Subject: Small Wi-Fi rover for looking under floors

Hello,

We maintain wiring and pipework in office buildings, and we build much of our own field equipment. We would like a small Wi-Fi rover that carries a technician's smartphone as its camera, so that we can look under raised floors and behind cabinets. It is steered from a browser page; the phone sends its own picture.

With the phone fitted it must stay within 180 mm in each direction, to pass our floor openings, and turn round in a 300 mm aisle. Without the phone it may weigh 550 g. Our phones are 60 to 80 mm wide, up to 160 mm long and 10 mm thick, and weigh up to 200 g. The floors are dry and indoors. We need at least 0.4 m/s on the level, and it must climb a 5 degree ramp without tipping.

It should run for two hours at an average of 4 W from a 5 V supply, and recharge from any USB charger. The battery must protect itself against short circuit, overcharging and heat. Our people write code for Uno-pattern controllers (68.6 x 53.3 mm, with the usual holes and pin sockets), so please keep that pattern and leave the sockets on top free.

It will be handled roughly. Someone will pull the phone holder open and keep pulling, so allow 40 N there. A wheel should survive a sideways knock of 20 N.

We need 50 a year. Our technicians will put them together and repair them with hand tools. Parts and materials should come to no more than about 120 dollars per rover.

Regards,
Field Equipment

---

**What the floor void asks for**

I allow 455 g for the rover. With the phone that is 0.655 kg, or 6.4 N. A 5 degree ramp pulls back with 6.4 x sin 5° = 0.56 N. Rolling drag, at an assumed 3% of the weight, adds 0.19 N, so the wheels must push with 0.75 N. Two hours at 4 W take 8 Wh. The rough loads are 40 N up at the phone holder and 20 N sideways on a wheel.

**Turning round in 300 mm**

Steered front wheels lose at once. With a 75 mm wheelbase and 30 degrees of lock, the middle of the axle runs on a radius of 75 / tan 30° = 130 mm, and the phone's outer corner sweeps more than 400 mm. Four driven wheels can turn on the spot, but four stalled motors and the electronics take 4 x 0.97 + 0.33 = 4.2 A, too much for a small 5 V supply.

I use two driven wheels and a swivel caster in front. The rover turns about the middle of its axle. The phone's front corner is 86 mm ahead of that point and 80 mm to the side, so it sweeps a circle of about 235 mm.

A plain skid would be cheaper than a caster. But I estimate that the front carries more than 3 N, so a skid would drag with about 1 N at a friction of 0.3. That alone is more than the 0.75 N that the whole ramp asks of the wheels.

**Wheels and gear motors**

The common 48:1 plastic gear motor and its 66 x 27 mm wheel are bought, which serves the cost aim. At 5 V the motor gives about 145 rpm unloaded, 0.03 N m rated and 0.06 N m stalled. The ramp needs 0.75 / 2 x 0.033 = 0.012 N m per wheel. On the level, drag brings the speed to about 137 rpm, or π x 0.066 x 137 / 60 = 0.47 m/s. A 120:1 gearbox would manage only 0.2 m/s.

Each motor is screwed to a side plate, which is held by a bracket at each end, 98 mm apart. A 20 N knock along the axle puts 12.14 N on the rear bracket, and so bends the plate with 12.14 x 58.8 = 714 N mm at the motor screws. Over the 23.2 x 2 mm left beside the holes, that is 46 MPa, against roughly 70 for cast acrylic. So the 4 mm spacer behind each motor has a tenon, which stands in a slot of the deck with 0.3 mm of play. Once the motor has tilted that far, the deck shares the load. The spacer also leaves room for the motor's strap and leads.

**A caster that swings between the plates**

The side plates are 48 mm apart inside. The 30 mm caster wheel trails its kingpin by 8.5 mm, and its edge sweeps a radius of 24 mm at the height of the plates' lower edge, so it would just rub. A 4 mm high arch in each plate gives about 1 mm of room. The front side screws are M3 x 6 with thin nuts, because the 10 mm screws used at the rear would reach into the wheel's path. The caster hangs on four M4 x 20 screws. One nut locks each screw in the deck, and two more set the plate's height and level.

**A frame under 550 g**

The deck is 130 x 110 mm, with the controller and battery side by side, and is recessed beside the tyres. Deck and side plates are 2 mm acrylic, about 47 g together. In 1 mm steel they would weigh about 155 g and bring the rover to 563 g. Aluminium would meet the limit, but the boards' solder joints are less than 3 mm above the deck and three sockets pass through it, so I prefer an insulator. Four bent steel brackets join the plates. Wave washers keep the bracket screws tight as the acrylic creeps.

**Holding phones from 60 to 80 mm**

The phone stands on its long edge. A screw-driven jaw would hold firmly, but at 0.5 mm pitch it needs 40 turns between the narrowest and widest phone. I use a sprung jaw on two 3 mm stainless rods, bent from one wire so that they move together.

The opening runs from 56.3 to 86.3 mm. Each spring gives 0.167 N/mm and is 63 mm long when free and 51.3 mm when the jaw is shut. A 60 mm phone is therefore held with 2 x 0.167 x 15.4 = 5.1 N, and an 80 mm one with 11.8 N. Rubber pads grip it above and below.

A 40 N pull on the finger tab acts 23 mm ahead of the rods. Each rod bends with 20 x 23 = 460 N mm, or 174 MPa. Drawn 304 wire yields well above this, which leaves room for some sideways bending.

**Five volts for everything**

One 18650 cell holds 3.6 x 2.6 = 9.4 Wh. Four AA cells would weigh about 108 g against 45 g, and would still need a charger and protection. A bought 2.4 A module charges the cell, guards it and steps it up to 5 V. The peak, with both motors stalled, is 2 x 0.97 + 0.3 for the radio + 0.03 for the logic = 2.27 A.

Small driver chips rated at 0.8 A fall short of the 0.97 A stall current, so each bridge has four 4 A transistors. The radio is a bought 3.3 V module on a carrier under the deck. Keyed looms run below the deck, between the side plates and away from the tyres. The motor leads pass through notches in these plates and a slot in the deck. No lead crosses a moving joint.

**Fifty a year without moulds**

The clamp body, jaw and battery case are printed in nylon powder. I estimate about 9 dollars for a large piece, against more than 60 moulded at this volume. Plates, pads and tapes are laser cut. The clamp's bushes and round nuts are turned, and the jaw's wire is bent and threaded.

**Putting it together**

The caster's screws and first two nuts go into the deck, then the boards and looms. The clamp follows while its nut can still be reached from below, and after it the caster. Each side plate is built up with its motor and brackets, bolted under the deck and given its wheel. The battery goes on last. Its tray slides out to the rear when a pin, pushed up through a hole in the deck, frees the latch.

**Check against the request**

- Size: met, within 180 mm. It is 154 mm long with its USB plugs, 161 wide, and 158 high with an 80 mm phone.
- Turning: met, 235 mm.
- Mass: met by estimate, 455 g.
- Phones: the width range is met, and so is the 10 mm thickness, with 17.7 mm between the clamp's ribs and the lip. The lip in front of the phone stands only 0.6 mm below the jaw pad, so grip on rounded edges is to be tested.
- Speed: met by calculation, 0.47 m/s against 0.4.
- Ramp: the torque is enough. Grip is to be tested, and so is tipping, which I estimate at 11 degrees or more.
- Two hours at 4 W: to be tested. It needs a converter efficiency of 85%.
- USB charging and battery protection: met by the bought module, with its charger, cell protection and thermistor. The rover's own USB plug must be pulled out to charge, as its grip reaches to 2.4 mm above the middle of the charging socket.
- Uno pattern with free sockets: met; the board is 68.6 x 53.3 mm, and the looms plug in from below.
- Browser steering: not shown. The radio is fitted, but the page and firmware have still to be written and tried.
- 40 N pull: not yet met. It acts ahead of the front brackets and loads each with 23 N. Outboard of the caster screws the deck carries 23 x 28.5 = 656 N mm, about 55 MPa over the 18 mm left between the rear caster hole and the front edge. The stress is higher at the holes, and the clamp pries on its heel, so its screw pulls with 40 x 26 / 6.5 = 160 N. That can crack 2 mm acrylic: before the test, the front of the deck must be thickened or backed by a steel plate, with a longer clamp screw, and worked out again.
- 20 N knock: to be tested. At the tyre's foot it also twists the side plate with 20 x 33 = 660 N mm, which must first be worked out together with the tenon's share.
- Dry indoor use: met; the frame is open.
- Hand assembly: met. However, the clamp covers the front caster screws, and the caster's nuts stand only 2 mm from the side plates. To change the caster, take these plates off first.
- 120 dollars: not costed; all parts and materials must be priced before release. Printing instead of moulding, and the bought motors and wheels, serve it.

There is no brake or stop button; pulling the USB plug stops the rover. The firmware must let a motor coast to rest before reversing it, and must switch off a stalled one.

design.py (build123d, millimetres) builds the pieces and their assembly, and ends with product, the parts list, where each made piece names the folder of its shop programs. Its other words: bodies: what moves as one, the first standing still; joins: how the copies of a body hold; joints: a tree, each at 0 in the pose drawn; stops: copies that meet at the end of a range; couples: gears, screws, belts and cables; rolls: how it runs on the floor; springs: their two ends; cables: drawn only; order: each copy with the way it comes from, and how far; show: about six seconds of the product at work; along: threaded on before the wire is fixed; carries: the load of its use; yearly: how many are made in a year; spec: the ratings, loads, sizes and flows of such a product; drives: what moves each axis; tools: tool points with their payload. Part 1 of 2:

FILE: design.py
"""Wi-Fi FPV camera rover: x forward, y to its left, origin on the floor under the middle of the deck."""

from math import acos, cos, pi, radians, sin, tan

from build123d import *


RIGHT, LEFT = -1, 1
SIDES = (RIGHT, LEFT)
ON_BASE = (Align.CENTER, Align.CENTER, Align.MIN)
FROM_TOP = (Align.CENTER, Align.CENTER, Align.MAX)
M2_HOLE, M3_HOLE, M4_HOLE = 2.4, 3.4, 4.3
M2_NUT_H, M3_NUT_H, M4_NUT_H, THIN_NUT_H = 1.6, 2.4, 3.2, 1.5
M3_LOCK_NUT_H, WAVE_T = 4, 0.5  # lock nuts at the motors; wave washers keep the other M3 nuts tight as the acrylic creeps

# Frame
PLATE_T = 2
DECK_L, DECK_W, DECK_Z = 130, 110, 48
DECK_TOP = DECK_Z + PLATE_T
RELIEF_X, RELIEF_DEPTH = (-49, 26.5), 9.5
SIDE_H, SIDE_Y = 30, 26  # SIDE_Y: outer face
WIRE_NOTCH_X, WIRE_NOTCH_W, WIRE_NOTCH_DEPTH = 29, 12, 5.5
WIRE_SLOT_AT, WIRE_SLOT_L, WIRE_SLOT_W = (30.5, -19.5), 10, 4
ARCH_R, ARCH_H = 8.5, 4  # an arch behind each front bracket lets the caster wheel swing past
BRACKET_LEG, BRACKET_W, BRACKET_T, BRACKET_BEND, BRACKET_CORNER, BRACKET_HOLE = 30, 16, 2, 1.5, 2.5, 21
BRACKET_X = (DECK_L - BRACKET_W) / 2

# Wheels, bought with their tyres: z runs outward along the axle, from the outer face
AXLE_X, WHEEL_D, WHEEL_W, WHEEL_Y = -10.5, 66, 27, 80.5
AXLE_Z = WHEEL_D / 2
TYRE_EDGE, TREAD_T, SIDEWALL_T, TYRE_GRIP = 2.5, 2.5, 2.8, 1.2
RIM_D, RIM_SEAT_D, RIM_WALL, RIM_LIP, RIM_WELL, RIM_WELL_Z = 51.5, 49, 1.5, 1.2, 1.5, 6
SPOKES, SPOKE_SET, SPOKE_T, WINDOW_R, WINDOW_RADII = 5, 1.5, 2.8, 21, (7.7, 11.2)
DISH_D, DISH_DEPTH, PIT_D, PIT_DEPTH = 14, 0.4, 7.5, 1.2
HUB_D, HUB_END, HUB_GRIP = 9.5, 30.6, 0.05  # the moulded socket is tight all round the TT motor shaft, over the length of its flats

# TT gear motor: origin on the output shaft, z outward, x toward the can
CASE_REAR, CASE_FRONT, CASE_H, CASE_W, CASE_WALL, CASE_CORNER = 11.2, 25.8, 22.4, 18.8, 1.2, 4.5
NECK_END, NECK_W, HOOK_X = 36, 18.4, 31
NUB_X, NUB_D, MOTOR_SPACER_T, MOTOR_SPACER_R = 11.5, 4, 4, 4.5
MOTOR_SCREW_X, MOTOR_SCREW_PITCH = 20.3, 17.5
TENON_X, TENON_W, TENON_PLAY = 16, 12, 0.3  # each motor spacer stands in a slot of the deck, which takes a knock on the wheel off the side plate
SHAFT_D, SHAFT_FLATS, SHAFT_OUT = 5.4, 3.7, 9  # TT motor shaft
CAN_X, CAN_L, CAN_D, CAN_W, CAN_WALL, END_CAP_L = 26, 20, 20, 15, 0.5, 5  # size 130 motor
ROTOR_SHAFT_D, TAB_X, TAB_Y, TAB_Z = 2, 48.5, 5.5, -9.5
STRAP_W, STRAP_T = 8, 1
MODULE, BACKLASH, GEAR_PIN_D = 0.5, 0.12, 2
PINION_TEETH, CROWN_TEETH = 10, 32
STAGES = ((12, 36), (18, 30), (12, 36))  # 32/10 x 36/12 x 30/18 x 36/12 = 48
GEAR_PIN_X = MODULE * sum(STAGES[0]) / 2
MOTOR_Y = SIDE_Y + MOTOR_SPACER_T + CASE_W / 2
GEAR_ROOM = CASE_W / 2 - CASE_WALL

# Swivel caster, bought as one unit
CASTER_X, CASTER_D, CASTER_W, TREAD_EDGE = 64.5, 30, 13.5, 0.6
CASTER_HUB_D, CASTER_HUB_W = 8, 14.1
TRAIL = 8.5  # the kingpin stands ahead of the plate's middle, so that the wheel passes the front brackets as it swings
SWIVEL_X = CASTER_X - TRAIL
CASTER_PLATE_X, CASTER_PLATE_Z, CASTER_T, CASTER_PLATE_SIZE, CASTER_PLATE_CORNER, CASTER_PITCH = 50.5, 37.5, 1.5, (30, 46), 5, (20, 37)
CASTER_SCREWS = [(CASTER_PLATE_X + e * CASTER_PITCH[0] / 2, s * CASTER_PITCH[1] / 2) for e in SIDES for s in SIDES]
CASTER_SCREW_L = 20  # the tips end above the wheel's sweep
CASTER_NUTS_Z = (DECK_Z - M4_NUT_H, CASTER_PLATE_Z + CASTER_T, CASTER_PLATE_Z - M4_NUT_H)  # one nut holds each screw in the deck, and two set the plate's height
CROWN_D, CROWN_Z, CROWN_EDGE = 22, (30.8, 36.5), 1
FORK_W, FORK_TIP_R, FORK_SHOULDER, FORK_RAKES = 17.5, 5.5, 6.5, (20, 55)  # front and rear edge of a leg, from upright
CASTER_PIN_D, KINGPIN_D, KINGPIN_HEAD, RACE_PLAY = 3, 5, (7, 1), 0.1
UPPER_RACE_D, LOWER_RACE_D, RACE_H = 19, 13, 2.2  # a row of balls above the fork's crown and one below it

# Phone clamp: origin on the deck, under its screw
CLAMP_X, CLAMP_BASE_X, CLAMP_BASE_H, CLAMP_BOSS_D = 55, (-6.5, 4), 6, 13
COLUMN_X, COLUMN_Y, COLUMN_D, COLUMN_Z = -3.5, 20.5, 8.2, (3, 63)
BACK_X, BACK_W = 3, 3.5  # the ribs that stiffen the columns
SADDLE_GROOVE = 0.5  # the wire lands in a groove on top of each rib when the jaw shuts
INNER_RIB = (2.5, 2)
FOOT_X, FOOT_W, FOOT_BAR, FOOT_CORNER, FOOT_Z, FOOT_PAD_T = 21, 42, 6.5, 8, (3, 6), 1
PEG_D, PEG_Y = 3, 9
BUSH_D, BUSH_FLANGE, BUSH_BOSS = 6.5, (10, 1), (7.5, 0.5)
JAW_TRAVEL, WIRE_D, WIRE_BEND = 30, 3, 3.5
WIRE_Z = COLUMN_Z[1] + WIRE_BEND
WIRE_KNEE_X, WIRE_WAIST_X, WIRE_NOSE_X = 6, 11.5, 23.5
NUT_BORE, SPRING_BORE, ROD_HOLE, COLUMN_ROOF = 6.4, 5.2, 3.6, 1.2
GUIDE_D, GUIDE_BORE, GUIDE_H = 5, 3.1, 2
GUIDE_Z = COLUMN_Z[1] - COLUMN_ROOF - GUIDE_H
ROD_NUT_D, ROD_NUT_H, ROD_NUT_SLOT, ROD_NUT_SET, ROD_THREAD = 6, 5, 1, 0.5, 6
ROD_NUT_Z = COLUMN_Z[0] + ROD_NUT_SET
ROD_END_Z = ROD_NUT_Z + ROD_NUT_SLOT
SPRING_Z = ROD_NUT_Z + ROD_NUT_H
SPRING_D, SPRING_WIRE, SPRING_COILS, SPRING_FREE = 4.6, 0.45, 35, 63  # 0.167 N/mm: the pair gives 4 N shut and 14 N open
SPRING_L = GUIDE_Z - SPRING_Z
JAW_REAR_X, JAW_W, JAW_TOP, JAW_SOLE_W, JAW_SOLE = 12, 7, 2.7, 6.4, 2.2  # top and sole from the wire's centre
JAW_POST_D, JAW_POST_Z = 5.6, (-3.8, 3.6)  # the post's lower end is a lip in front of the phone
JAW_PAD_W, JAW_PAD_T = 4.5, 1
TAB_AT, TAB_D, TAB_T, TAB_STEM_D = (19.5, 13), 9.5, 4.5, 5

# Boards
PCB_T, SPACER_H, PITCH = 1.6, 3, 2.54
PCB_Z = DECK_TOP + SPACER_H
PCB_TOP = PCB_Z + PCB_T
UNO_AT = (-45.3, -45)
UNO_OUTLINE = [(0, 0), (66.04, 0), (66.04, 2.54), (68.58, 5.08), (68.58, 37.85), (66.04, 40.39), (66.04, 51.82), (64.52, 53.34), (0, 53.34)]  # Uno R3
UNO_HOLES, UNO_HOLE_D = [(13.97, 2.54), (15.24, 50.8), (66.04, 7.62), (66.04, 35.56)], 3.2  # Uno R3
POWER_ROW, ANALOG_ROW, HIGH_ROW, LOW_ROW = (27.94, 2.54), (50.8, 2.54), (18.8, 50.8), (45.72, 50.8)  # first pin of each Uno R3 header
HEADER_H = 8.5
USB_B_AT, USB_B_SIZE, USB_B_LEGS = (-6.3, 38.1), (16, 12, 11), [(10.3, s * 6) for s in SIDES]
JACK_AT, JACK_SIZE, JACK_LEGS = (-1.2, 9), (13.5, 9, 11), [(13.7, 0), (7.7, 0), (10.7, -4.7)]
CHIP_AT, RESET_AT = (47.8, 16.8), (6, 49.5)
CAPS_AT, CAP_D, CAP_H = [(18.6, 9.8), (25.6, 9.8)], 6.3, 5.8
DRIVER_AT, DRIVER_SIZE, DRIVER_HOLE, DRIVER_HOLE_D = (37.2, -0.8), (22, 27), (-1.4, 3.2), 2.2
TERMINAL_Y, TERMINAL_PITCH, TERMINAL_SIZE, TERMINAL_MOUTH_Z = -8.8, 5, (20, 7.6, 9), 3.2
DRIVER_ROW_Y, DECODER_AT = 11, (6.6, 0.6)
TO_DRIVER_AT, TO_RADIO_AT, DRIVER_INLET_AT = (47, 39.5), (34, 38), (-8.8, 1.6)  # keyed sockets under the boards, reached through the deck
CARRIER_AT, CARRIER_SIZE, CARRIER_TAPE = (-40, -7), (30, 18), (18, 16, 3)
CARRIER_Z = DECK_Z - CARRIER_TAPE[2]
RADIO_SOCKET_X, RADIO_PLUG_X, RADIO_SIZE = 6, 12, (24.8, 14.3, 1)  # ESP-01
DRIVER_POLES, RADIO_POLES, WINDOW_PLAY = 6, 4, 0.8
PH_PITCH, PH_W, PH_H, PH_WALL, PH_OFFSET, PH_SEAT, PH_PLUG_H = 2, 4.5, 6, 0.5, 0.55, 1.5, 6.5  # JST PH, whose body stands off its row of pins

# Power bank: origin under its middle
BANK_AT, BANK_L, BANK_W, BANK_H, BANK_CORNER, BANK_WALL = (-11.5, 29.5), 96, 24, 23, 4, 1.3
BANK_TAPE = (50, 18, 0.5)
BANK_Z = DECK_TOP + BANK_TAPE[2]
BANK_SEAM_X = -BANK_L / 2 + BANK_CORNER
TRAY_PLAY, TRAY_T, LATCH_X, LATCH_W, LATCH_L, LATCH_BARB = 0.2, 1.2, -31, 8, 11, 0.6
LATCH_PLAY, RELEASE_D = 0.3, 4  # a hole in the deck reaches the latch, so the tray slides out with the bank in place
LATCH_LIFT, LATCH_STOP = 1.5, (4, 2)  # a bridge stops the latch before it is overbent
BANK_INNER_CORNER, TONGUE_L, TONGUE_T, TONGUE_LEAD = 2.2, 4, 2.2, (2.5, 1.4)
KEY_Z, KEY_SIZE = 16, (12, 1.5, 2)  # ribs in the sleeve's mouth, which the cradle strikes if the tray is upside down
THERMISTOR_X, THERMISTOR_SIZE = -15, (4, 3, 1.6)
CELL_D, CELL_L, CELL_X, CELL_TAB = 18.4, 65, -19.2, 0.3  # 18650 cell
BANK_PCB_SIZE, BANK_PCB_X, BANK_PCB_Z, BANK_PCB_HOLES = (25, 20, 1.2), -45.7, 9.5, [(21.9, s * 6.9) for s in SIDES]
USB_A_SIZE, MICRO_SIZE = (14.2, 13.1, 5.8), (5, 7.5, 2.6)  # USB-A and micro-B receptacles
USB_A_Z = BANK_PCB_Z + BANK_PCB_SIZE[2] + 1 + USB_A_SIZE[2] / 2
USB_A_PLUG, USB_B_PLUG = ((12, 4.5), (9, 15, 8), 3), ((8, 7.3), (9, 11, 10), 1)  # nose, grip and the gap between grip and socket

# Wiring
LEAD_D, LEAD_BEND, USB_LEAD_D = 1.2, 4.2, 3  # AWG 24 leads
LOOM_Z, LOOM_SAG = DECK_Z - 3.3, 7.5


# ---------------------------------------------------------------- frame

def deck_holes():
    """(x, y, diameter) of every round hole in the deck."""
    return ([(e * BRACKET_X, s * (SIDE_Y + BRACKET_HOLE), M3_HOLE) for e in SIDES for s in SIDES]
            + [(x, y, M4_HOLE) for x, y in CASTER_SCREWS]
            + [(x, y, M2_HOLE) for x, y in board_screws()]
            + [(CLAMP_X, 0, M3_HOLE), (CLAMP_X, PEG_Y, PEG_D + 0.3), (BANK_AT[0] + LATCH_X + 1.5, BANK_AT[1], RELEASE_D)])


def board_screws():
    return [(UNO_AT[0] + x, UNO_AT[1] + y) for x, y in UNO_HOLES] + [(DRIVER_AT[0] + DRIVER_HOLE[0], DRIVER_AT[1] + DRIVER_HOLE[1])]


def board_sockets():
    """(x, y, poles) of the sockets that hang under the controller and the driver."""
    return [(board[0] + x, board[1] + y, poles) for board, (x, y), poles in
            ((UNO_AT, TO_DRIVER_AT, DRIVER_POLES), (DRIVER_AT, DRIVER_INLET_AT, DRIVER_POLES), (UNO_AT, TO_RADIO_AT, RADIO_POLES))]


def make_deck():
    with BuildPart() as deck:
        with BuildSketch():
            Rectangle(DECK_L, DECK_W)
            with Locations([(sum(RELIEF_X) / 2, s * DECK_W / 2) for s in SIDES]):
                RectangleRounded(RELIEF_X[1] - RELIEF_X[0], 2 * RELIEF_DEPTH, 1, mode=Mode.SUBTRACT)
            with Locations(WIRE_SLOT_AT):
                SlotOverall(WIRE_SLOT_L, WIRE_SLOT_W, mode=Mode.SUBTRACT)
            with Locations([(AXLE_X + TENON_X, s * (SIDE_Y + MOTOR_SPACER_T / 2)) for s in SIDES]):
                RectangleRounded(TENON_W + 2 * TENON_PLAY, MOTOR_SPACER_T + 2 * TENON_PLAY, 0.6, mode=Mode.SUBTRACT)
            for x, y, poles in board_sockets():
                with Locations((x + PH_OFFSET, y)):
                    RectangleRounded(PH_W + 2 * WINDOW_PLAY, (poles + 1) * PH_PITCH + 2 * WINDOW_PLAY, 1, mode=Mode.SUBTRACT)
            for x, y, d in deck_holes():
                with Locations((x, y)):
                    Circle(d / 2, mode=Mode.SUBTRACT)
        extrude(amount=PLATE_T)
    return deck.part


def make_side_plate():
    """Lying flat, with y = 0 along its top edge."""
    axle_y = AXLE_Z - DECK_Z
    with BuildPart() as plate:
        with BuildSketch() as outline:
            Rectangle(DECK_L, SIDE_H, align=(Align.CENTER, Align.MAX))
            fillet(outline.vertices().group_by(Axis.Y)[0], 1.5)
            with Locations((WIRE_NOTCH_X, 0)):
                RectangleRounded(WIRE_NOTCH_W, 2 * WIRE_NOTCH_DEPTH, 2, mode=Mode.SUBTRACT)
            with Locations((SWIVEL_X, ARCH_H - ARCH_R - SIDE_H)):
                Circle(ARCH_R, mode=Mode.SUBTRACT)
            with Locations([(e * BRACKET_X, -BRACKET_HOLE) for e in SIDES] + [(AXLE_X + MOTOR_SCREW_X, axle_y + e * MOTOR_SCREW_PITCH / 2) for e in SIDES]):
                Circle(M3_HOLE / 2, mode=Mode.SUBTRACT)
            with Locations((AXLE_X, axle_y)):
                Circle(SHAFT_D / 2 + 0.8, mode=Mode.SUBTRACT)
        extrude(amount=PLATE_T)
    return plate.part


def make_motor_spacer():
    """Holds the motor's strap, tabs and leads off the side plate; origin on the axle"""
    screws = [(MOTOR_SCREW_X, e * MOTOR_SCREW_PITCH / 2) for e in SIDES]
    with BuildPart() as spacer:
        with BuildSketch() as outline:
            Polygon((NUB_X, 0), *screws, (NUB_X, MOTOR_SCREW_PITCH / 2), align=None)
            offset(amount=MOTOR_SPACER_R)
            with Locations((TENON_X, 0)):
                Rectangle(TENON_W, DECK_TOP - AXLE_Z - TENON_PLAY, align=(Align.CENTER, Align.MIN))
            chamfer(outline.vertices().group_by(Axis.Y)[-1], 0.5)
        extrude(amount=MOTOR_SPACER_T)
        with Locations(screws):
            Hole(M3_HOLE / 2)
        with Locations((NUB_X, 0)):
            Hole(NUB_D / 2 + 0.2)
    return spacer.part


def make_bracket():
    """The heel lies along x; one leg runs along +y, the other down."""
    with BuildPart() as bracket:
        with BuildSketch(Plane.YZ) as section:
            Polygon((0, 0), (0, -BRACKET_LEG), (BRACKET_T, -BRACKET_LEG), (BRACKET_T, -BRACKET_T), (BRACKET_LEG, -BRACKET_T), (BRACKET_LEG, 0), align=None)
            fillet(section.vertices().sort_by_distance((BRACKET_T, -BRACKET_T, 0))[0], BRACKET_BEND)
            fillet(section.vertices().sort_by_distance((0, 0, 0))[0], BRACKET_BEND + BRACKET_T)
        extrude(amount=BRACKET_W / 2, both=True)
        fillet(bracket.edges().filter_by(Axis.Z).group_by(Axis.Y)[-1] + bracket.edges().filter_by(Axis.Y).group_by(Axis.Z)[0], BRACKET_CORNER)
        with Locations((0, BRACKET_HOLE, 0), Location((0, 0, -BRACKET_HOLE), (90, 0, 0))):
            Hole(M3_HOLE / 2, BRACKET_T)
    return bracket.part


# ---------------------------------------------------------------- wheels, each bought as one unit

def flatted(d, across):
    """A circle with two flats, which face along y."""
    with BuildSketch() as section:
        Circle(d / 2)
        Rectangle(d, across, mode=Mode.INTERSECT)
    return section.sketch


def make_rim():
    lip, seat = RIM_D / 2, RIM_SEAT_D / 2
    bore, face, back = seat - RIM_WALL, -SPOKE_SET, -SPOKE_SET - SPOKE_T
    outer_half = [(lip, 0), (lip, -RIM_LIP), (seat, -RIM_LIP), (seat, -RIM_WELL_Z - RIM_WALL), (seat - RIM_WELL, -RIM_WELL_Z - RIM_WALL)]
    inner_half = [(bore - RIM_WELL, -RIM_WELL_Z), (bore, -RIM_WELL_Z), (bore, 0)]
    far = lambda points: [(r, -WHEEL_W - z) for r, z in reversed(points)]
    socket = flatted(SHAFT_D - HUB_GRIP, SHAFT_FLATS - HUB_GRIP)
    shaft_tip = MOTOR_Y + CASE_W / 2 + SHAFT_OUT - WHEEL_Y
    with BuildPart() as rim:
        with BuildSketch(Plane.XY.offset(back)):
            Circle(bore + 0.5)
            with PolarLocations(WINDOW_R, SPOKES, start_angle=90):
                Ellipse(*WINDOW_RADII, mode=Mode.SUBTRACT)
        extrude(amount=SPOKE_T)
        with BuildSketch(Plane.XZ):
            Polygon(*outer_half, *far(outer_half), *far(inner_half), *inner_half, align=None)
        revolve(axis=Axis.Z)
        with Locations((0, 0, back)):
            Cylinder(HUB_D / 2, HUB_END + back, align=FROM_TOP)
        for k in range(SPOKES):  # a rib behind each spoke
            with BuildSketch(Plane.XZ.rotated((0, 0, 270 + k * 360 / SPOKES))):
                Polygon((HUB_D / 2 - 1, back), (bore + 0.5, back), (bore + 0.5, -RIM_WELL_Z - 1), (HUB_D / 2 - 1, -15), align=None)
            extrude(amount=RIM_WALL / 2, both=True)
        with Locations((0, 0, face)):
            CounterBoreHole(PIT_D / 2, DISH_D / 2, DISH_DEPTH, PIT_DEPTH)
        extrude(socket.moved(Location((0, 0, -HUB_END))), amount=HUB_END + shaft_tip, mode=Mode.SUBTRACT)
        chamfer(rim.faces().sort_by(Axis.Z)[0].inner_wires()[0].edges(), 0.5)
    return rim.part


def make_tyre():
    """A hollow tyre, whose beads are stretched over the rim and lie behind its lips."""
    bead = RIM_SEAT_D - TYRE_GRIP
    with BuildPart() as tyre:
        with BuildSketch(Plane.XZ) as section:
            with Locations((bead / 2, -WHEEL_W / 2)):
                Rectangle((WHEEL_D - bead) / 2, WHEEL_W, align=(Align.MIN, Align.CENTER))
                fillet(section.vertices().group_by(Axis.X)[-1], TYRE_EDGE)
                RectangleRounded(WHEEL_D - bead - 2 * TREAD_T, WHEEL_W - 2 * SIDEWALL_T, 1, mode=Mode.SUBTRACT)
            with Locations((RIM_SEAT_D / 2, 0), (RIM_SEAT_D / 2, -WHEEL_W)):
                Rectangle(RIM_D - RIM_SEAT_D, 2 * RIM_LIP, mode=Mode.SUBTRACT)
        revolve(axis=Axis.Z)
    return tyre.part


# ---------------------------------------------------------------- gear motor, bought as one unit

def along_x(x):
    """The plane across the motor's axis at x, with its own x along y."""
    return Plane.YZ.offset(x)


def gear_case(half):
    """The outboard (1) or inboard (-1) half of the gear case."""
    neck, seat = flatted(CASE_H, NECK_W), flatted(CAN_D + 0.1, CAN_W + 0.1)
    screws = [(MOTOR_SCREW_X, e * MOTOR_SCREW_PITCH / 2) for e in SIDES]
    with BuildPart() as case:
        with BuildSketch() as outline:
            with Locations((-CASE_REAR, 0)):
                Rectangle(CASE_REAR + CASE_FRONT, CASE_H, align=(Align.MIN, Align.CENTER))
            fillet(outline.vertices().group_by(Axis.X)[0], CASE_CORNER)
        extrude(amount=CASE_W / 2, both=True)
        with BuildSketch():
            add(outline.sketch)
            offset(amount=-CASE_WALL)
            with Locations(screws):
                Circle(2.4, mode=Mode.SUBTRACT)
        extrude(amount=GEAR_ROOM, both=True, mode=Mode.SUBTRACT)
        extrude(along_x(CASE_FRONT) * neck, amount=NECK_END - CASE_FRONT)
        extrude(along_x(CAN_X) * seat, amount=NECK_END - CAN_X, mode=Mode.SUBTRACT)
        with Locations(along_x(CAN_X)):
            Cylinder(3.05, 3, align=FROM_TOP, mode=Mode.SUBTRACT)
        with Locations((HOOK_X, 0, half * (NECK_W / 2 + 0.8))):
            Box(3, 7, 1.6)
        if half < 0:
            with Locations((NUB_X, 0, -CASE_W / 2)):
                Cylinder(NUB_D / 2, 1.8, align=FROM_TOP)
            with Locations((-CASE_REAR - 2.5, 0, 0)):
                Box(5, 5, 2.5, align=FROM_TOP)
                Hole(1, 3)
        with Locations(screws):
            Hole(1.55)
        Hole(SHAFT_D / 2 + 0.05)
        with Locations((GEAR_PIN_X, 0, 0)):
            Cylinder(GEAR_PIN_D / 2, 2 * GEAR_ROOM + 1.2, mode=Mode.SUBTRACT)
        split(bisect_by=Plane.XY, keep=Keep.TOP if half > 0 else Keep.BOTTOM)
    return case.part


def make_outer_case():
    return gear_case(1)


def make_inner_case():
    return gear_case(-1)


def make_gear_pin():
    with BuildPart() as pin:
        Cylinder(GEAR_PIN_D / 2, 2 * GEAR_ROOM + 1.2)
    return pin.part


def teeth(count, z, gap_first=False):
    """A 20 degree involute gear outline at height z, with a tooth or a gap on +x."""
    pitch = MODULE * count / 2
    base, tip, root = pitch * cos(radians(20)), pitch + 0.9 * MODULE, pitch - 1.25 * MODULE
    involute = lambda r: tan(acos(min(base / r, 1))) - acos(min(base / r, 1))
    half = lambda r: (pi * MODULE / 2 - BACKLASH) / (2 * pitch) + involute(pitch) - involute(r)
    flank = (root, pitch, tip)
    with BuildSketch(Plane.XY.offset(z)) as outline:
        with BuildLine():
            for k in range(count):
                middle = 2 * pi * (k + gap_first / 2) / count
                point = lambda r, way, turn=0: (r * cos(middle + turn + way * half(r)), r * sin(middle + turn + way * half(r)))
                ThreePointArc(*[point(r, -1) for r in flank])
                Line(point(tip, -1), point(tip, 1))
                ThreePointArc(*[point(r, 1) for r in reversed(flank)])
                Line(point(root, 1), point(root, -1, 2 * pi / count))
        make_face()
    return outline.sketch


def make_crown_gear():
    """Turned by the motor's pinion; its own pinion drives the second gear."""
    radius, pitch_z = MODULE * CROWN_TEETH / 2, -MODULE * PINION_TEETH / 2
    root_z, tip_z = pitch_z - 1.25 * MODULE, pitch_z + 0.8 * MODULE
    pinion = teeth(STAGES[0][0], root_z, gap_first=True)
    with BuildPart() as gear:
        with Locations((0, 0, root_z)):
            Cylinder(radius + 1, 1.2, align=FROM_TOP)
            Cylinder(2, GEAR_ROOM + root_z - 0.1, align=FROM_TOP)
        with BuildSketch(along_x(radius - 0.3)) as tooth:
            Polygon((-0.48, root_z), (0.48, root_z), (0.1, tip_z), (-0.1, tip_z), align=None)
        one = extrude(tooth.sketch, amount=1.2, dir=(1, 0, 0), mode=Mode.PRIVATE)
        with PolarLocations(0, CROWN_TEETH, start_angle=180 / CROWN_TEETH):
            add(one)
        extrude(pinion, amount=1.3 - root_z)
        Hole(GEAR_PIN_D / 2 + 0.04)
    return gear.part


def make_second_gear():
    """Runs loose on the output shaft."""
    wheel, pinion = teeth(STAGES[0][1], -1.5), teeth(STAGES[1][0], 1)
    with BuildPart() as gear:
        extrude(wheel, amount=2.5)
        extrude(pinion, amount=4.2)
        Hole(SHAFT_D / 2 + 0.04)
    return gear.part


def make_third_gear():
    wheel, pinion = teeth(STAGES[1][1], 3.3, gap_first=True), teeth(STAGES[2][0], 5, gap_first=True)
    with BuildPart() as gear:
        extrude(wheel, amount=1.7)
        extrude(pinion, amount=GEAR_ROOM - 5.1)
        with Locations((0, 0, 3.3)):
            Cylinder(2, 1.9, align=FROM_TOP)
        Hole(GEAR_PIN_D / 2 + 0.04)
    return gear.part


def make_output_shaft():
    wheel, flat = teeth(STAGES[2][1], 5.3), SHAFT_OUT - 1
    with BuildPart() as shaft:
        Cylinder(SHAFT_D / 2, CASE_W + 2 * SHAFT_OUT)
        with Locations([(0, s * (SHAFT_FLATS + 2) / 2, e * (CASE_W / 2 + SHAFT_OUT - flat / 2)) for s in SIDES for e in (-1, 1)]):
            Box(SHAFT_D, 2, flat, mode=Mode.SUBTRACT)
        extrude(wheel, amount=GEAR_ROOM - 5.4)
    return shaft.part


def make_motor_can():
    outside, inside = flatted(CAN_D, CAN_W), flatted(CAN_D - 2 * CAN_WALL, CAN_W - 2 * CAN_WALL)
    with BuildPart() as can:
        extrude(along_x(CAN_X) * outside, amount=CAN_L)
        extrude(along_x(CAN_X + CAN_WALL) * inside, amount=CAN_L, mode=Mode.SUBTRACT)
        with Locations(along_x(CAN_X)):
            Cylinder(3, 1.6, align=FROM_TOP)
            Hole(ROTOR_SHAFT_D / 2 + 0.02, 3)
    return can.part


def make_magnet():
    inside = flatted(CAN_D - 2 * CAN_WALL, CAN_W - 2 * CAN_WALL)
    with BuildPart() as magnet:
        with BuildSketch(along_x(CAN_X + 3)):
            add(inside)
            Circle(6.7, mode=Mode.SUBTRACT)
            with Locations((3, 0)):
                Rectangle(CAN_D, CAN_D, align=(Align.MIN, Align.CENTER), mode=Mode.INTERSECT)
        extrude(amount=12)
    return magnet.part


def make_end_cap():
    """With its two brushes and their solder tabs."""
    start = CAN_X + CAN_L
    outside, inside = flatted(CAN_D, CAN_W), flatted(CAN_D - 3, CAN_W - 3)
    with BuildPart() as cap:
        extrude(along_x(start) * outside, amount=END_CAP_L)
        extrude(along_x(start) * inside, amount=END_CAP_L - 1.2, mode=Mode.SUBTRACT)
        with Locations([(start + 1.5, e * 2.2, 0) for e in SIDES]):
            Box(1.5, 0.3, CAN_W - 2)
        with Locations([(TAB_X, e * TAB_Y, TAB_Z) for e in SIDES]):
            Box(2, 0.4, 2.5, align=ON_BASE)
        with Locations(along_x(start + END_CAP_L)):
            Cylinder(3, 1.6, align=ON_BASE)
            Hole(ROTOR_SHAFT_D / 2 + 0.02, 3)
    return cap.part


def make_rotor():
    """Along z from the can's front face: pinion, three wound poles and commutator."""
    pinion = teeth(PINION_TEETH, -6.8)
    with BuildPart() as rotor:
        with BuildSketch(Plane.XY.offset(4.5)):
            Circle(6.3)
            Circle(5.3, mode=Mode.SUBTRACT)
            with PolarLocations(6, 3, start_angle=60):
                Rectangle(3, 2, mode=Mode.SUBTRACT)
        extrude(amount=9)
        with BuildSketch(Plane.XY.offset(2.5)):
            with PolarLocations(2.9, 3):
                RectangleRounded(5.4, 4, 1)
        extrude(amount=13)
        with Locations((0, 0, -6.8)):
            Cylinder(ROTOR_SHAFT_D / 2, 34.5, align=ON_BASE)
        with Locations((0, 0, 17)):
            Cylinder(2, 6.5, align=ON_BASE)
        extrude(pinion, amount=4.8)
    return rotor.part


def make_motor_strap():
    end = CAN_X + CAN_L + END_CAP_L
    with BuildPart() as strap:
        with BuildSketch(Plane.XZ) as section:
            with Locations((CAN_X, 0)):
                Rectangle(end + STRAP_T - CAN_X, NECK_W + 2 * STRAP_T, align=(Align.MIN, Align.CENTER))
                fillet(section.vertices().group_by(Axis.X)[-1], 1 + STRAP_T)
                RectangleRounded(2 * (end - CAN_X), NECK_W, 1, mode=Mode.SUBTRACT)
        extrude(amount=CASE_H / 2, both=True)
        with BuildSketch():
            with Locations((HOOK_X - 0.3, 0)):
                RectangleRounded(8.4, 13.5, 1)
                Rectangle(3.8, 9, mode=Mode.SUBTRACT)
            with Locations((HOOK_X + 2, 0)):
                Rectangle(CAN_L + END_CAP_L, STRAP_W, align=(Align.MIN, Align.CENTER))
        extrude(amount=CASE_W, both=True, mode=Mode.INTERSECT)
        with Locations(along_x(end)):
            Hole(3.05, 2)
    return strap.part


# ---------------------------------------------------------------- caster, bought as one unit

def make_caster_plate():
    """With the kingpin and both races; origin on the floor, on the swivel axis."""
    top, lower_race = CASTER_PLATE_Z + CASTER_T, CROWN_Z[1] - CASTER_T - RACE_PLAY
    with BuildPart() as plate:
        with BuildSketch(Plane.XY.offset(CASTER_PLATE_Z)), Locations((CASTER_PLATE_X - SWIVEL_X, 0)):
            RectangleRounded(*CASTER_PLATE_SIZE, CASTER_PLATE_CORNER)
            with GridLocations(*CASTER_PITCH, 2, 2):
                Circle(M4_HOLE / 2, mode=Mode.SUBTRACT)
        extrude(amount=CASTER_T)
        with Locations((0, 0, CASTER_PLATE_Z)):
            Cylinder(UPPER_RACE_D / 2, CASTER_PLATE_Z - CROWN_Z[1] - RACE_PLAY, align=FROM_TOP)
            Cylinder(KINGPIN_D / 2, CASTER_PLATE_Z - lower_race, align=FROM_TOP)
        with Locations((0, 0, lower_race)):
            Cylinder(LOWER_RACE_D / 2, RACE_H, align=FROM_TOP)
        with Locations((0, 0, top)):
            Cylinder(KINGPIN_HEAD[0] / 2, KINGPIN_HEAD[1], align=ON_BASE)
        fillet(plate.edges().group_by(Axis.Z)[-1] + plate.edges().group_by(Axis.Z)[0], KINGPIN_HEAD[1] / 2)
    return plate.part


def fork_leg():
    """A leg seen from the side: x from the swivel axis, y above the floor. Both edges run into the round end at a tangent."""
    front, rear = FORK_RAKES
    shoulder = CROWN_Z[1] - CASTER_T
    with BuildSketch() as leg:
        with BuildLine():
            tip = CenterArc((TRAIL, CASTER_D / 2), FORK_TIP_R, 180 + rear, 180 + front - rear)
            heel = (-FORK_SHOULDER, (tip @ 0).Y + ((tip @ 0).X + FORK_SHOULDER) / tan(radians(rear)))
            knee = ((tip @ 1).X - (CROWN_Z[0] - (tip @ 1).Y) * tan(radians(front)), CROWN_Z[0])
            Polyline(tip @ 1, knee, (FORK_SHOULDER, shoulder), (-FORK_SHOULDER, shoulder), heel, tip @ 0)
        make_face()
    return leg.sketch


def make_fork():
    """A round crown, two raked legs and the riveted axle; origin on the floor, on the swivel axis."""
    leg = fork_leg()
    with BuildPart() as fork:
        with Locations((0, 0, CROWN_Z[0])):
            Cylinder(CROWN_D / 2, CROWN_Z[1] - CROWN_Z[0], align=ON_BASE)
            fillet(fork.edges().group_by(Axis.Z)[-1], CROWN_EDGE)
            Cylinder(CROWN_D / 2 - CASTER_T, CROWN_Z[1] - CROWN_Z[0] - CASTER_T, align=ON_BASE, mode=Mode.SUBTRACT)
        Hole(KINGPIN_D / 2 + RACE_PLAY)
        for s in SIDES:
            extrude(Plane.XZ.offset(s * (FORK_W - CASTER_T) / 2) * leg, amount=CASTER_T / 2, both=True)
        with Locations(Location((TRAIL, 0, CASTER_D / 2), (90, 0, 0))):
            Cylinder(CASTER_PIN_D / 2, FORK_W - CASTER_T)
    return fork.part


def make_caster_wheel():
    with BuildPart() as wheel:
        Cylinder(CASTER_D / 2, CASTER_W)
        chamfer(wheel.edges().filter_by(GeomType.CIRCLE), TREAD_EDGE)
        Cylinder(CASTER_HUB_D / 2, CASTER_HUB_W)
        Hole(CASTER_PIN_D / 2 + 0.05)
    return wheel.part


# ---------------------------------------------------------------- phone clamp

def foot_outline():
    """The U that the phone stands on."""
    with BuildSketch() as foot:
        with Locations((BACK_X, 0)):
            Rectangle(FOOT_X - BACK_X, FOOT_W, align=(Align.MIN, Align.CENTER))
            fillet(foot.vertices().group_by(Axis.X)[-1], FOOT_CORNER)
            RectangleRounded(2 * (FOOT_X - BACK_X - FOOT_BAR), FOOT_W - 2 * FOOT_BAR, 1.5, mode=Mode.SUBTRACT)
    return foot.sketch


def saddle():
    """The top of a rib, which fills the inside of the wire's bend; origin at the centre of that bend."""
    crest, play = WIRE_BEND - WIRE_D / 2 + SADDLE_GROOVE, 0.1
    with BuildPart() as seat:
        with BuildSketch(Plane.XZ):
            Circle(crest)
            Rectangle(BACK_X - COLUMN_X - WIRE_BEND, crest, align=(Align.MIN, Align.MIN))
            split(bisect_by=Plane.XZ, keep=Keep.BOTTOM)
        extrude(amount=BACK_W / 2, both=True)
        with BuildSketch(Plane.YZ):
            with Locations((0, WIRE_BEND + play)):
                Circle(WIRE_D / 2 + play)
        extrude(amount=WIRE_NOSE_X, mode=Mode.SUBTRACT)
        with BuildSketch(Plane.YZ):
            with Locations((0, WIRE_BEND + play)):
                Circle(WIRE_D / 2 + play)
        revolve(axis=Axis((0, 0, 0), (0, -1, 0)), revolution_arc=90, mode=Mode.SUBTRACT)
    return seat.part


def make_clamp_body():
    foot, seat, columns = foot_outline(), saddle(), [(COLUMN_X, s * COLUMN_Y, COLUMN_Z[0]) for s in SIDES]
    height, rear = COLUMN_Z[1] - COLUMN_Z[0], CLAMP_BASE_X[0]
    with BuildPart() as body:
        with BuildSketch():
            with Locations((rear, 0)):
                Rectangle(CLAMP_BASE_X[1] - rear, FOOT_W - 2 * FOOT_BAR, align=(Align.MIN, Align.CENTER))
            Circle(CLAMP_BOSS_D / 2)
        extrude(amount=CLAMP_BASE_H)
        with Locations((rear, 0, COLUMN_Z[0])):
            Box(BACK_X - rear, FOOT_W, CLAMP_BASE_H - COLUMN_Z[0], align=(Align.MIN, Align.CENTER, Align.MIN))
        extrude(foot.moved(Location((0, 0, FOOT_Z[0]))), amount=FOOT_Z[1] - FOOT_Z[0])
        with Locations(columns):
            Box(BACK_X - COLUMN_X, BACK_W, height, align=(Align.MIN, Align.CENTER, Align.MIN))
        with Locations([(COLUMN_X + WIRE_BEND, s * COLUMN_Y, COLUMN_Z[1]) for s in SIDES]):
            add(seat)
        with Locations([(COLUMN_X, s * (COLUMN_Y - COLUMN_D / 2), COLUMN_Z[0]) for s in SIDES]):
            Box(*INNER_RIB, height, align=ON_BASE)
        with Locations(columns):
            Cylinder(COLUMN_D / 2, height, align=ON_BASE)
            for d, depth in ((NUT_BORE, ROD_NUT_SET + ROD_NUT_H + JAW_TRAVEL), (SPRING_BORE, height - COLUMN_ROOF), (ROD_HOLE, height + WIRE_BEND)):
                Cylinder(d / 2, depth, align=ON_BASE, mode=Mode.SUBTRACT)
            Cone(NUT_BORE / 2 + 0.3, NUT_BORE / 2, 0.5, align=ON_BASE, mode=Mode.SUBTRACT)
        with Locations((0, PEG_Y, 0)):
            Cylinder(PEG_D / 2, PLATE_T - 0.2, align=FROM_TOP)
        chamfer(body.edges().group_by(Axis.Z)[0], 0.4)
        with Locations((0, 0, CLAMP_BASE_H)):
            CounterBoreHole(BUSH_D / 2 - 0.02, BUSH_FLANGE[0] / 2 + 0.1, BUSH_FLANGE[1])
    return body.part


def make_clamp_bush():
    """Knurled; it takes the screw's squeeze off the plastic."""
    with BuildPart() as bush:
        Cylinder(BUSH_D / 2, CLAMP_BASE_H, align=ON_BASE)
        chamfer(bush.edges().group_by(Axis.Z)[0], 0.4)
        with Locations((0, 0, CLAMP_BASE_H)):
            Cylinder(BUSH_FLANGE[0] / 2, BUSH_FLANGE[1], align=FROM_TOP)
            Cylinder(BUSH_BOSS[0] / 2, BUSH_BOSS[1], align=ON_BASE)
        Hole(M3_HOLE / 2)
    return bush.part


def make_foot_pad():
    foot = foot_outline()
    with BuildPart() as pad:
        extrude(foot, amount=FOOT_PAD_T)
    return pad.part


def wire_corners():
    """The corners of the jaw wire's centre line, from the right rod's end to the tip of the loop."""
    return [(COLUMN_X, -COLUMN_Y, ROD_END_Z), (COLUMN_X, -COLUMN_Y, WIRE_Z), (WIRE_KNEE_X, -COLUMN_Y, WIRE_Z),
            (WIRE_WAIST_X, -WIRE_BEND, WIRE_Z), (WIRE_NOSE_X, -WIRE_BEND, WIRE_Z)]


def make_jaw_wire():
    """Both rod ends are threaded M3."""
    corners = wire_corners()
    with BuildPart() as wire:
        with BuildLine() as path:
            for s in SIDES:
                FilletPolyline(*[(x, -s * y, z) for x, y, z in corners], radius=WIRE_BEND)
            ThreePointArc(corners[-1], (WIRE_NOSE_X + WIRE_BEND, 0, WIRE_Z), (WIRE_NOSE_X, WIRE_BEND, WIRE_Z))
        with BuildSketch(Plane(corners[0])):
            Circle(WIRE_D / 2)
        sweep(path=Wire.combine(path.edges())[0])
    return wire.part


def jaw_outline(width):
    """Origin at the centre of the wire's loop."""
    with BuildSketch() as outline:
        Circle(width / 2)
        Rectangle(WIRE_NOSE_X - JAW_REAR_X, width, align=(Align.MAX, Align.CENTER))
    return outline.sketch


def make_jaw():
    """Grooved to slide into the wire's loop, with a tab to lift it by."""
    outline, sole, groove = jaw_outline(JAW_W), jaw_outline(JAW_SOLE_W), WIRE_D / 2 + 0.1
    tab_x = TAB_AT[0] - WIRE_NOSE_X
    with BuildPart() as tab:
        with Locations(Location((tab_x, 0, TAB_AT[1]), (90, 0, 0))):
            Cylinder(TAB_D / 2, TAB_T)
        with BuildSketch():
            with Locations((tab_x, 0)):
                Polygon((TAB_D, 0), (0, TAB_T / 2), (-TAB_D, 0), (0, -TAB_T / 2), align=None)
        extrude(amount=TAB_AT[1] + TAB_D, mode=Mode.INTERSECT)
    with BuildPart() as jaw:
        extrude(outline, amount=JAW_TOP)
        chamfer(jaw.edges().group_by(Axis.Z)[-1], 0.4)
        extrude(sole, amount=-JAW_SOLE)
        with Locations((0, 0, JAW_POST_Z[0])):
            Cylinder(JAW_POST_D / 2, JAW_POST_Z[1] - JAW_POST_Z[0], align=ON_BASE)
        with BuildSketch(Plane.YZ):
            with Locations([(s * WIRE_BEND, 0) for s in SIDES]):
                Circle(groove)
        extrude(amount=JAW_REAR_X - WIRE_NOSE_X, mode=Mode.SUBTRACT)
        with BuildSketch(Plane.YZ):
            with Locations((-WIRE_BEND, 0)):
                Circle(groove)
        revolve(axis=Axis.Z, revolution_arc=180, mode=Mode.SUBTRACT)
        with Locations((tab_x, 0, JAW_TOP)):
            Cylinder(TAB_STEM_D / 2, TAB_AT[1] - TAB_D / 2 - JAW_TOP + 0.8, align=ON_BASE)
        add(tab.part)
    return jaw.part


def make_jaw_pad():
    """Behind the jaw's lip, over the front bar of the foot; origin at the centre of the wire's loop."""
    with BuildPart() as pad:
        with BuildSketch():
            with Locations((-JAW_POST_D / 2, 0)):
                RectangleRounded(WIRE_NOSE_X - JAW_REAR_X - JAW_POST_D / 2, JAW_PAD_W, 0.5, align=(Align.MAX, Align.CENTER))
        extrude(amount=JAW_PAD_T)
    return pad.part


def make_rod_nut():
    """Tapped M3 and slotted for a driver."""
    with BuildPart() as nut:
        Cylinder(ROD_NUT_D / 2, ROD_NUT_H, align=ON_BASE)
        chamfer(nut.edges().group_by(Axis.Z)[0], 0.3)
        Hole(WIRE_D / 2)
        Box(ROD_NUT_D, ROD_NUT_SLOT, ROD_NUT_SLOT, align=ON_BASE, mode=Mode.SUBTRACT)
    return nut.part


def make_jaw_spring():
    with BuildPart() as spring:
        Cylinder(SPRING_D / 2, SPRING_L, align=ON_BASE)
        Hole(SPRING_D / 2 - SPRING_WIRE)
    return spring.part


def make_guide_bush():
    """The rod slides in it; the spring holds it under the column's roof."""
    with BuildPart() as bush:
        Cylinder(GUIDE_D / 2, GUIDE_H, align=ON_BASE)
        chamfer(bush.edges().group_by(Axis.Z)[-1], 0.3)
        Hole(GUIDE_BORE / 2)
    return bush.part


# ---------------------------------------------------------------- boards and the large parts on them

def make_controller_board():
    with BuildPart() as board:
        with BuildSketch():
            Polygon(*UNO_OUTLINE, align=None)
        extrude(amount=PCB_T)
        with Locations(UNO_HOLES):
            Hole(UNO_HOLE_D / 2)
        with Locations(USB_B_AT), Locations(USB_B_LEGS):
            Hole(1.15)
        with Locations(JACK_AT), Locations(JACK_LEGS):
            Hole(0.8)
    return board.part


def make_driver_board():
    with BuildPart() as board:
        Box(*DRIVER_SIZE, PCB_T, align=ON_BASE)
        with Locations(DRIVER_HOLE):
            Hole(DRIVER_HOLE_D / 2)
    return board.part


def make_radio_carrier():
    with BuildPart() as board:
        Box(*CARRIER_SIZE, PCB_T, align=ON_BASE)
    return board.part


def make_bank_board():
    """The bought converter module, with its coil on top and its chip below."""
    with BuildPart() as board:
        Box(*BANK_PCB_SIZE, align=(Align.MIN, Align.CENTER, Align.MIN))
        with Locations(BANK_PCB_HOLES):
            Hole(M2_HOLE / 2)
        with Locations((18, 0, BANK_PCB_SIZE[2])):
            Box(4.5, 4.5, 3, align=ON_BASE)
        with Locations((15, 0, 0)):
            Box(4.9, 6, 1.6, align=FROM_TOP)
    return board.part


def make_socket_strip(pins, rows=1):
    """Origin on the first pin of the row, or between the first two."""
    with BuildPart() as strip:
        with Locations(((pins - 1) * PITCH / 2, 0, 0)):
            Box(pins * PITCH, rows * PITCH, HEADER_H, align=ON_BASE)
        with Locations(((pins - 1) * PITCH / 2, 0, HEADER_H)), GridLocations(PITCH, PITCH, pins, rows):
            Box(1, 1, 6, align=FROM_TOP, mode=Mode.SUBTRACT)
    return strip.part


def make_pin_header():
    with BuildPart() as header:
        Box(6 * PITCH, PITCH, 2.5, align=ON_BASE)
        with GridLocations(PITCH, 0, 6, 1):
            Box(0.64, 0.64, HEADER_H, align=ON_BASE)
    return header.part


def make_usb_b_socket():
    """USB type B; origin under its mouth."""
    with BuildPart() as socket:
        Box(*USB_B_SIZE, align=(Align.MIN, Align.CENTER, Align.MIN))
        with Locations((0, 0, USB_B_SIZE[2] / 2)):
            Box(8.9, 8.45, 7.8, align=(Align.MIN, Align.CENTER, Align.CENTER), mode=Mode.SUBTRACT)
    return socket.part


def make_barrel_jack():
    """For a 5.5 x 2.1 plug; origin under its mouth."""
    length, width, height = JACK_SIZE
    with BuildPart() as jack:
        Box(3.2, width, height, align=(Align.MIN, Align.CENTER, Align.MIN))
        with BuildSketch(Plane.YZ):
            Rectangle(width - 0.6, 6.3, align=(Align.CENTER, Align.MIN))
            with Locations((0, 6.3)):
                Circle(width / 2 - 0.3)
        extrude(amount=length)
        with BuildSketch(Plane.YZ):
            with Locations((0, 6.3)):
                Circle(3.15)
                Circle(1, mode=Mode.SUBTRACT)
        extrude(amount=9.5, mode=Mode.SUBTRACT)
        with Locations((length, 0, 0)):
            Box(0.8, 2.2, 7.5, align=ON_BASE)
    return jack.part


def make_microcontroller():
    """DIP-28 in its socket."""
    with BuildPart() as chip:
        Box(14 * PITCH, 10, 3.8, align=ON_BASE)
        with Locations((0, 0, 4.5)):
            Box(34.6, 7, 3.5, align=ON_BASE)
        chamfer(chip.edges().group_by(Axis.Z)[-1], 0.5)
        with Locations((0, 0, 3.8)), GridLocations(PITCH, 3 * PITCH - 0.4, 14, 2):
            Box(1.3, 0.7, 2.4, align=ON_BASE)
    return chip.part


def make_capacitor():
    with BuildPart() as capacitor:
        Cylinder(CAP_D / 2, CAP_H, align=ON_BASE)
        fillet(capacitor.edges().group_by(Axis.Z)[-1], 0.4)
    return capacitor.part


def make_reset_button():
    with BuildPart() as button:
        Box(5.2, 5.2, 1.5, align=ON_BASE)
        Cylinder(1.5, 2.5, align=ON_BASE)
    return button.part


def make_terminal_block():
    """Four screw terminals, with their mouths toward -y."""
    length, depth, height = TERMINAL_SIZE
    with BuildPart() as block:
        with BuildSketch(Plane.YZ):
            Polygon((-depth / 2, 0), (depth / 2, 0), (depth / 2, height), (1.2 - depth / 2, height), (-depth / 2, height - 3), align=None)
        extrude(amount=length / 2, both=True)
        with GridLocations(TERMINAL_PITCH, 0, 4, 1):
            with Locations((0, 0.5, height)):
                Cylinder(1.8, 1, align=FROM_TOP, mode=Mode.SUBTRACT)
                Box(0.6, 3, 1.7, align=FROM_TOP, mode=Mode.SUBTRACT)
            with Locations((0, -depth / 2, TERMINAL_MOUTH_Z)):
                Box(3, 6, 3.4, mode=Mode.SUBTRACT)
    return block.part


def make_decoder_chip():
    """TSSOP-16."""
    with BuildPart() as chip:
        Box(5, 4.4, 1.1, align=ON_BASE)
        with GridLocations(0.65, 0, 8, 1):
            Box(0.25, 6.4, 0.5, align=ON_BASE)
    return chip.part


def make_radio():
    """ESP-01, with its pins down; origin between them, on top of the socket."""
    with BuildPart() as radio:
        Box(2 * PITCH, 4 * PITCH, 2.5, align=ON_BASE)
        with GridLocations(PITCH, PITCH, 2, 4):
            Box(0.64, 0.64, 5.8, align=FROM_TOP)
        with Locations((3, 0, 2.5)):
            Box(*RADIO_SIZE, align=(Align.MAX, Align.CENTER, Align.MIN))
        with Locations((-8, 3.2, 2.5 + RADIO_SIZE[2]), (-8, -3.2, 2.5 + RADIO_SIZE[2])):
            Box(5, 5, 1, align=ON_BASE)
    return radio.part


def make_keyed_socket(poles):
    """JST PH, keyed by the slot in its wall; origin in the middle of its row of pins."""
    length = (poles + 1) * PH_PITCH
    with BuildPart() as socket:
        with Locations((PH_OFFSET, 0, 0)):
            Box(PH_W, length, PH_H, align=ON_BASE)
        with Locations((PH_OFFSET, 0, PH_SEAT)):
            Box(PH_W - 2 * PH_WALL, length - 2 * PH_WALL, PH_H, align=ON_BASE, mode=Mode.SUBTRACT)
            Box(PH_W, length - 5, PH_H, align=(Align.MAX, Align.CENTER, Align.MIN), mode=Mode.SUBTRACT)
    return socket.part


def make_keyed_plug(poles):
    """JST PH, with a crimped contact for each lead; its ends are a little tight in the socket."""
    length = (poles + 1) * PH_PITCH
    with BuildPart() as plug:
        with Locations((PH_OFFSET, 0, 0)):
            Box(PH_W - 2 * PH_WALL, length - 2 * PH_WALL + 0.04, PH_PLUG_H, align=ON_BASE)
            Box(PH_W / 2, length - 5.2, PH_PLUG_H, align=(Align.MAX, Align.CENTER, Align.MIN))
        with Locations((PH_OFFSET, 0, PH_PLUG_H)):
            Box(PH_W, length, 0.8, align=FROM_TOP)
    return plug.part


def make_tape(length, width, thickness):
    with BuildPart() as tape:
        with BuildSketch():
            RectangleRounded(length, width, 1)
        extrude(amount=thickness)
    return tape.part


def make_bank_tape():
    return make_tape(*BANK_TAPE)


def make_radio_tape():
    return make_tape(*CARRIER_TAPE)

# ---------------------------------------------------------------- power bank

def bank_shell():
    """The closed case, from which sleeve and end cap are cut."""
    with BuildPart() as shell:
        with BuildSketch():
            RectangleRounded(BANK_L, BANK_W, BANK_CORNER)
        extrude(amount=BANK_H)
        with BuildSketch(Plane.XY.offset(BANK_WALL)):
            RectangleRounded(BANK_L - 2 * BANK_WALL, BANK_W - 2 * BANK_WALL, BANK_INNER_CORNER)
        extrude(amount=BANK_H - 2 * BANK_WALL, mode=Mode.SUBTRACT)
    return shell.part


def make_bank_sleeve():
    shell = bank_shell()
    with BuildPart() as sleeve:
        add(shell)
        split(bisect_by=Plane.YZ.offset(BANK_SEAM_X), keep=Keep.TOP)
        with Locations((LATCH_X - LATCH_PLAY, 0, 0)):  # window for the tray's latch
            Box(4.5, LATCH_W + 1, BANK_WALL, align=(Align.MIN, Align.CENTER, Align.MIN), mode=Mode.SUBTRACT)
        with Locations([(BANK_SEAM_X, s * (BANK_W / 2 - BANK_WALL - KEY_SIZE[1] / 2), KEY_Z) for s in SIDES]):
            Box(*KEY_SIZE, align=(Align.MIN, Align.CENTER, Align.MIN))
    return sleeve.part


def make_bank_tray():
    """The rear end cap, with a floor for the board and a cradle for the cell."""
    shell, floor = bank_shell(), BANK_WALL + TRAY_PLAY
    width, cell_end = BANK_W - 2 * floor, CELL_X + CELL_L
    back, roof, tip = BANK_WALL - BANK_L / 2, BANK_H - floor, BANK_SEAM_X + TONGUE_L
    ahead = (Align.MIN, Align.CENTER, Align.MIN)
    with BuildPart() as tray:
        add(shell)
        split(bisect_by=Plane.YZ.offset(BANK_SEAM_X), keep=Keep.BOTTOM)
        with Locations((back, 0, BANK_WALL)):
            Box(BANK_SEAM_X - back, width - 4, TRAY_PLAY + TRAY_T, align=ahead)
        with Locations((BANK_SEAM_X - 0.5, 0, floor)):
            Box(CELL_X - BANK_SEAM_X, width, TRAY_T, align=ahead)
        with BuildSketch(Plane.XZ):  # a tongue, whose ramp leads it under the sleeve's roof
            Polygon((back, roof + TRAY_PLAY), (back, roof - TONGUE_T), (tip, roof - TONGUE_T), (tip, roof - TONGUE_LEAD[1]), (tip - TONGUE_LEAD[0], roof),
                    (BANK_SEAM_X, roof), (BANK_SEAM_X, roof + TRAY_PLAY), align=None)
        extrude(amount=width / 2 - 2, both=True)
        with Locations([(BANK_SEAM_X - 0.5, s * (width - TRAY_T) / 2, floor) for s in SIDES]):
            Box(CELL_X - BANK_SEAM_X, TRAY_T, 6, align=ahead)
        with Locations((CELL_X - 1.8, 0, floor)):
            Box(cell_end - CELL_X - 1, width, 6, align=ahead)
        with Locations(Plane.YZ.offset(CELL_X - CELL_TAB - 0.1)), Locations((0, BANK_H / 2)):
            Cylinder(CELL_D / 2 + 0.05, CELL_L + 1, align=ON_BASE, mode=Mode.SUBTRACT)
        with Locations((CELL_X + 3, 0, floor)):
            Box(CELL_L, 9, 3, align=ahead, mode=Mode.SUBTRACT)
        with Locations([(BANK_PCB_X + x, y, floor) for x, y in BANK_PCB_HOLES]):
            Cylinder(2.5, BANK_PCB_Z - floor, align=ON_BASE)
            with Locations((0, 0, BANK_PCB_Z - floor)):
                Hole(0.85, 6.5)
        with Locations((LATCH_X - LATCH_L, 0, 0)):
            Box(LATCH_L + 4.5, LATCH_W + 2, floor + TRAY_T, align=ahead, mode=Mode.SUBTRACT)
        with BuildSketch(Plane.XZ):
            Polygon((LATCH_X - LATCH_L, floor + TRAY_T), (LATCH_X - LATCH_L, floor), (LATCH_X, floor), (LATCH_X, BANK_WALL - LATCH_BARB),
                    (LATCH_X + 0.8, BANK_WALL - LATCH_BARB), (LATCH_X + 3.5, floor), (LATCH_X + 3.5, floor + TRAY_T), align=None)
        extrude(amount=LATCH_W / 2, both=True)
        with Locations((LATCH_X, 0, floor + TRAY_T + LATCH_LIFT)):
            Box(LATCH_STOP[0], width, LATCH_STOP[1], align=ahead)
        with Locations((-BANK_L / 2, 0, USB_A_Z)):
            Box(2 * BANK_CORNER, USB_A_SIZE[1] + 0.5, USB_A_SIZE[2] + 0.5, mode=Mode.SUBTRACT)
        with Locations((-BANK_L / 2, 0, BANK_PCB_Z - MICRO_SIZE[2] / 2 - 0.5)):
            Box(2 * BANK_CORNER, MICRO_SIZE[1] + 1.5, MICRO_SIZE[2] + 1.5, mode=Mode.SUBTRACT)
    return tray.part


def make_cell():
    """18650 with a tab welded to each end."""
    with BuildPart() as cell:
        Cylinder(CELL_D / 2, CELL_L, align=ON_BASE)
        chamfer(cell.edges().filter_by(GeomType.CIRCLE), 0.4)
        with Locations((0, 2, 0)):
            Box(4, 11, CELL_TAB, align=FROM_TOP)
        with Locations(Location((0, 0, CELL_L), (0, 0, -45))), Locations((0, 5, 0)):
            Box(4, 13, CELL_TAB, align=ON_BASE)
    return cell.part


def make_thermistor():
    """The bead in its bed of glue; origin on the cell's axis."""
    with BuildPart() as bead:
        with Locations((0, 0, CELL_D / 2 - 0.2)):
            Box(*THERMISTOR_SIZE, align=ON_BASE)
        Cylinder(CELL_D / 2, CELL_L, rotation=(0, 90, 0), mode=Mode.SUBTRACT)
    return bead.part


def make_usb_a_socket():
    """USB type A; origin under its mouth, on the board."""
    with BuildPart() as socket:
        with Locations((0, 0, 1)):
            Box(*USB_A_SIZE, align=(Align.MIN, Align.CENTER, Align.MIN))
        with Locations((USB_A_SIZE[0], 0, 0)):
            Box(10, USB_A_SIZE[1], 1, align=(Align.MAX, Align.CENTER, Align.MIN))
        with Locations((0, 0, 1 + USB_A_SIZE[2] / 2)):
            Box(8.9, 12.4, 4.9, align=(Align.MIN, Align.CENTER, Align.CENTER), mode=Mode.SUBTRACT)
    return socket.part


def make_micro_socket():
    """USB micro-B; origin under its mouth."""
    with BuildPart() as socket:
        Box(*MICRO_SIZE, align=(Align.MIN, Align.CENTER, Align.MIN))
        with Locations((0, 0, MICRO_SIZE[2] / 2)):
            Box(3.5, 6.9, 1.85, align=(Align.MIN, Align.CENTER, Align.CENTER), mode=Mode.SUBTRACT)
    return socket.part


def usb_plug(nose, grip, proud):
    """An angled plug; origin at the socket's mouth, nose toward +x."""
    with BuildPart() as plug:
        with Locations((-proud, 0, 0)):
            Box(*grip, align=(Align.MAX, Align.CENTER, Align.CENTER))
            fillet(plug.edges(), 1)
            Box(8.9 + proud, *nose, align=(Align.MIN, Align.CENTER, Align.CENTER))
    return plug.part


def make_usb_a_plug():
    return usb_plug(*USB_A_PLUG)


def make_usb_b_plug():
    return usb_plug(*USB_B_PLUG)


# ---------------------------------------------------------------- fasteners

def make_screw(d, length, head_d, head_h):
    """Pan head with a cross recess."""
    with BuildPart() as screw:
        Cylinder(head_d / 2, head_h, align=ON_BASE)
        fillet(screw.edges().group_by(Axis.Z)[-1], head_h / 2)
        Cylinder(d / 2, length, align=FROM_TOP)
        chamfer(screw.edges().group_by(Axis.Z)[0], d / 8)
        with Locations((0, 0, head_h)):
            for turn in (0, 90):
                Box(head_d / 2, d / 5, head_h / 2, rotation=(0, 0, turn), align=FROM_TOP, mode=Mode.SUBTRACT)
    return screw.part


def make_nut(d, flats, height):
    with BuildPart() as nut:
        with BuildSketch():
            RegularPolygon(flats / 2, 6, major_radius=False)
            Circle(d / 2, mode=Mode.SUBTRACT)
        extrude(amount=height)
    return nut.part


def make_button_screw(d, length, head_d, head_h, key):
    """Button head with a hexagon socket."""
    with BuildPart() as screw:
        with BuildSketch(Plane.XZ):
            with BuildLine():
                shank = Polyline((key * 0.65, head_h), (0, head_h), (0, -length), (d * 3 / 8, -length), (d / 2, d / 8 - length), (d / 2, 0), (head_d / 2, 0), (head_d / 2, 0.3))
                RadiusArc(shank @ 1, shank @ 0, -d)
            make_face()
        revolve(axis=Axis.Z)
        with BuildSketch(Plane.XY.offset(head_h)):
            RegularPolygon(key / 2, 6, major_radius=False)
        extrude(amount=-head_h * 0.6, mode=Mode.SUBTRACT)
    return screw.part


def make_lock_nut(d, flats, nut_h, height):
    nut = make_nut(d, flats, nut_h)
    with BuildPart() as lock_nut:
        add(nut)
        Cylinder(flats / 2 - 0.15, height, align=ON_BASE)
        fillet(lock_nut.edges().group_by(Axis.Z)[-1], 0.4)
        Hole(d / 2)
    return lock_nut.part


def make_wave_washer():
    with BuildPart() as washer:
        Cylinder(3.5, WAVE_T, align=ON_BASE)
        Hole(1.6)
    return washer.part


def make_spacer():
    with BuildPart() as spacer:
        Cylinder(2.25, SPACER_H, align=ON_BASE)
        Hole(1.1)
    return spacer.part


# ---------------------------------------------------------------- places

def outward(side, x, y, z):
    """A place y from the middle on that side, with its z pointing outward."""
    return Plane((x, side * y, z), x_dir=(1, 0, 0), z_dir=(0, side, 0)).location
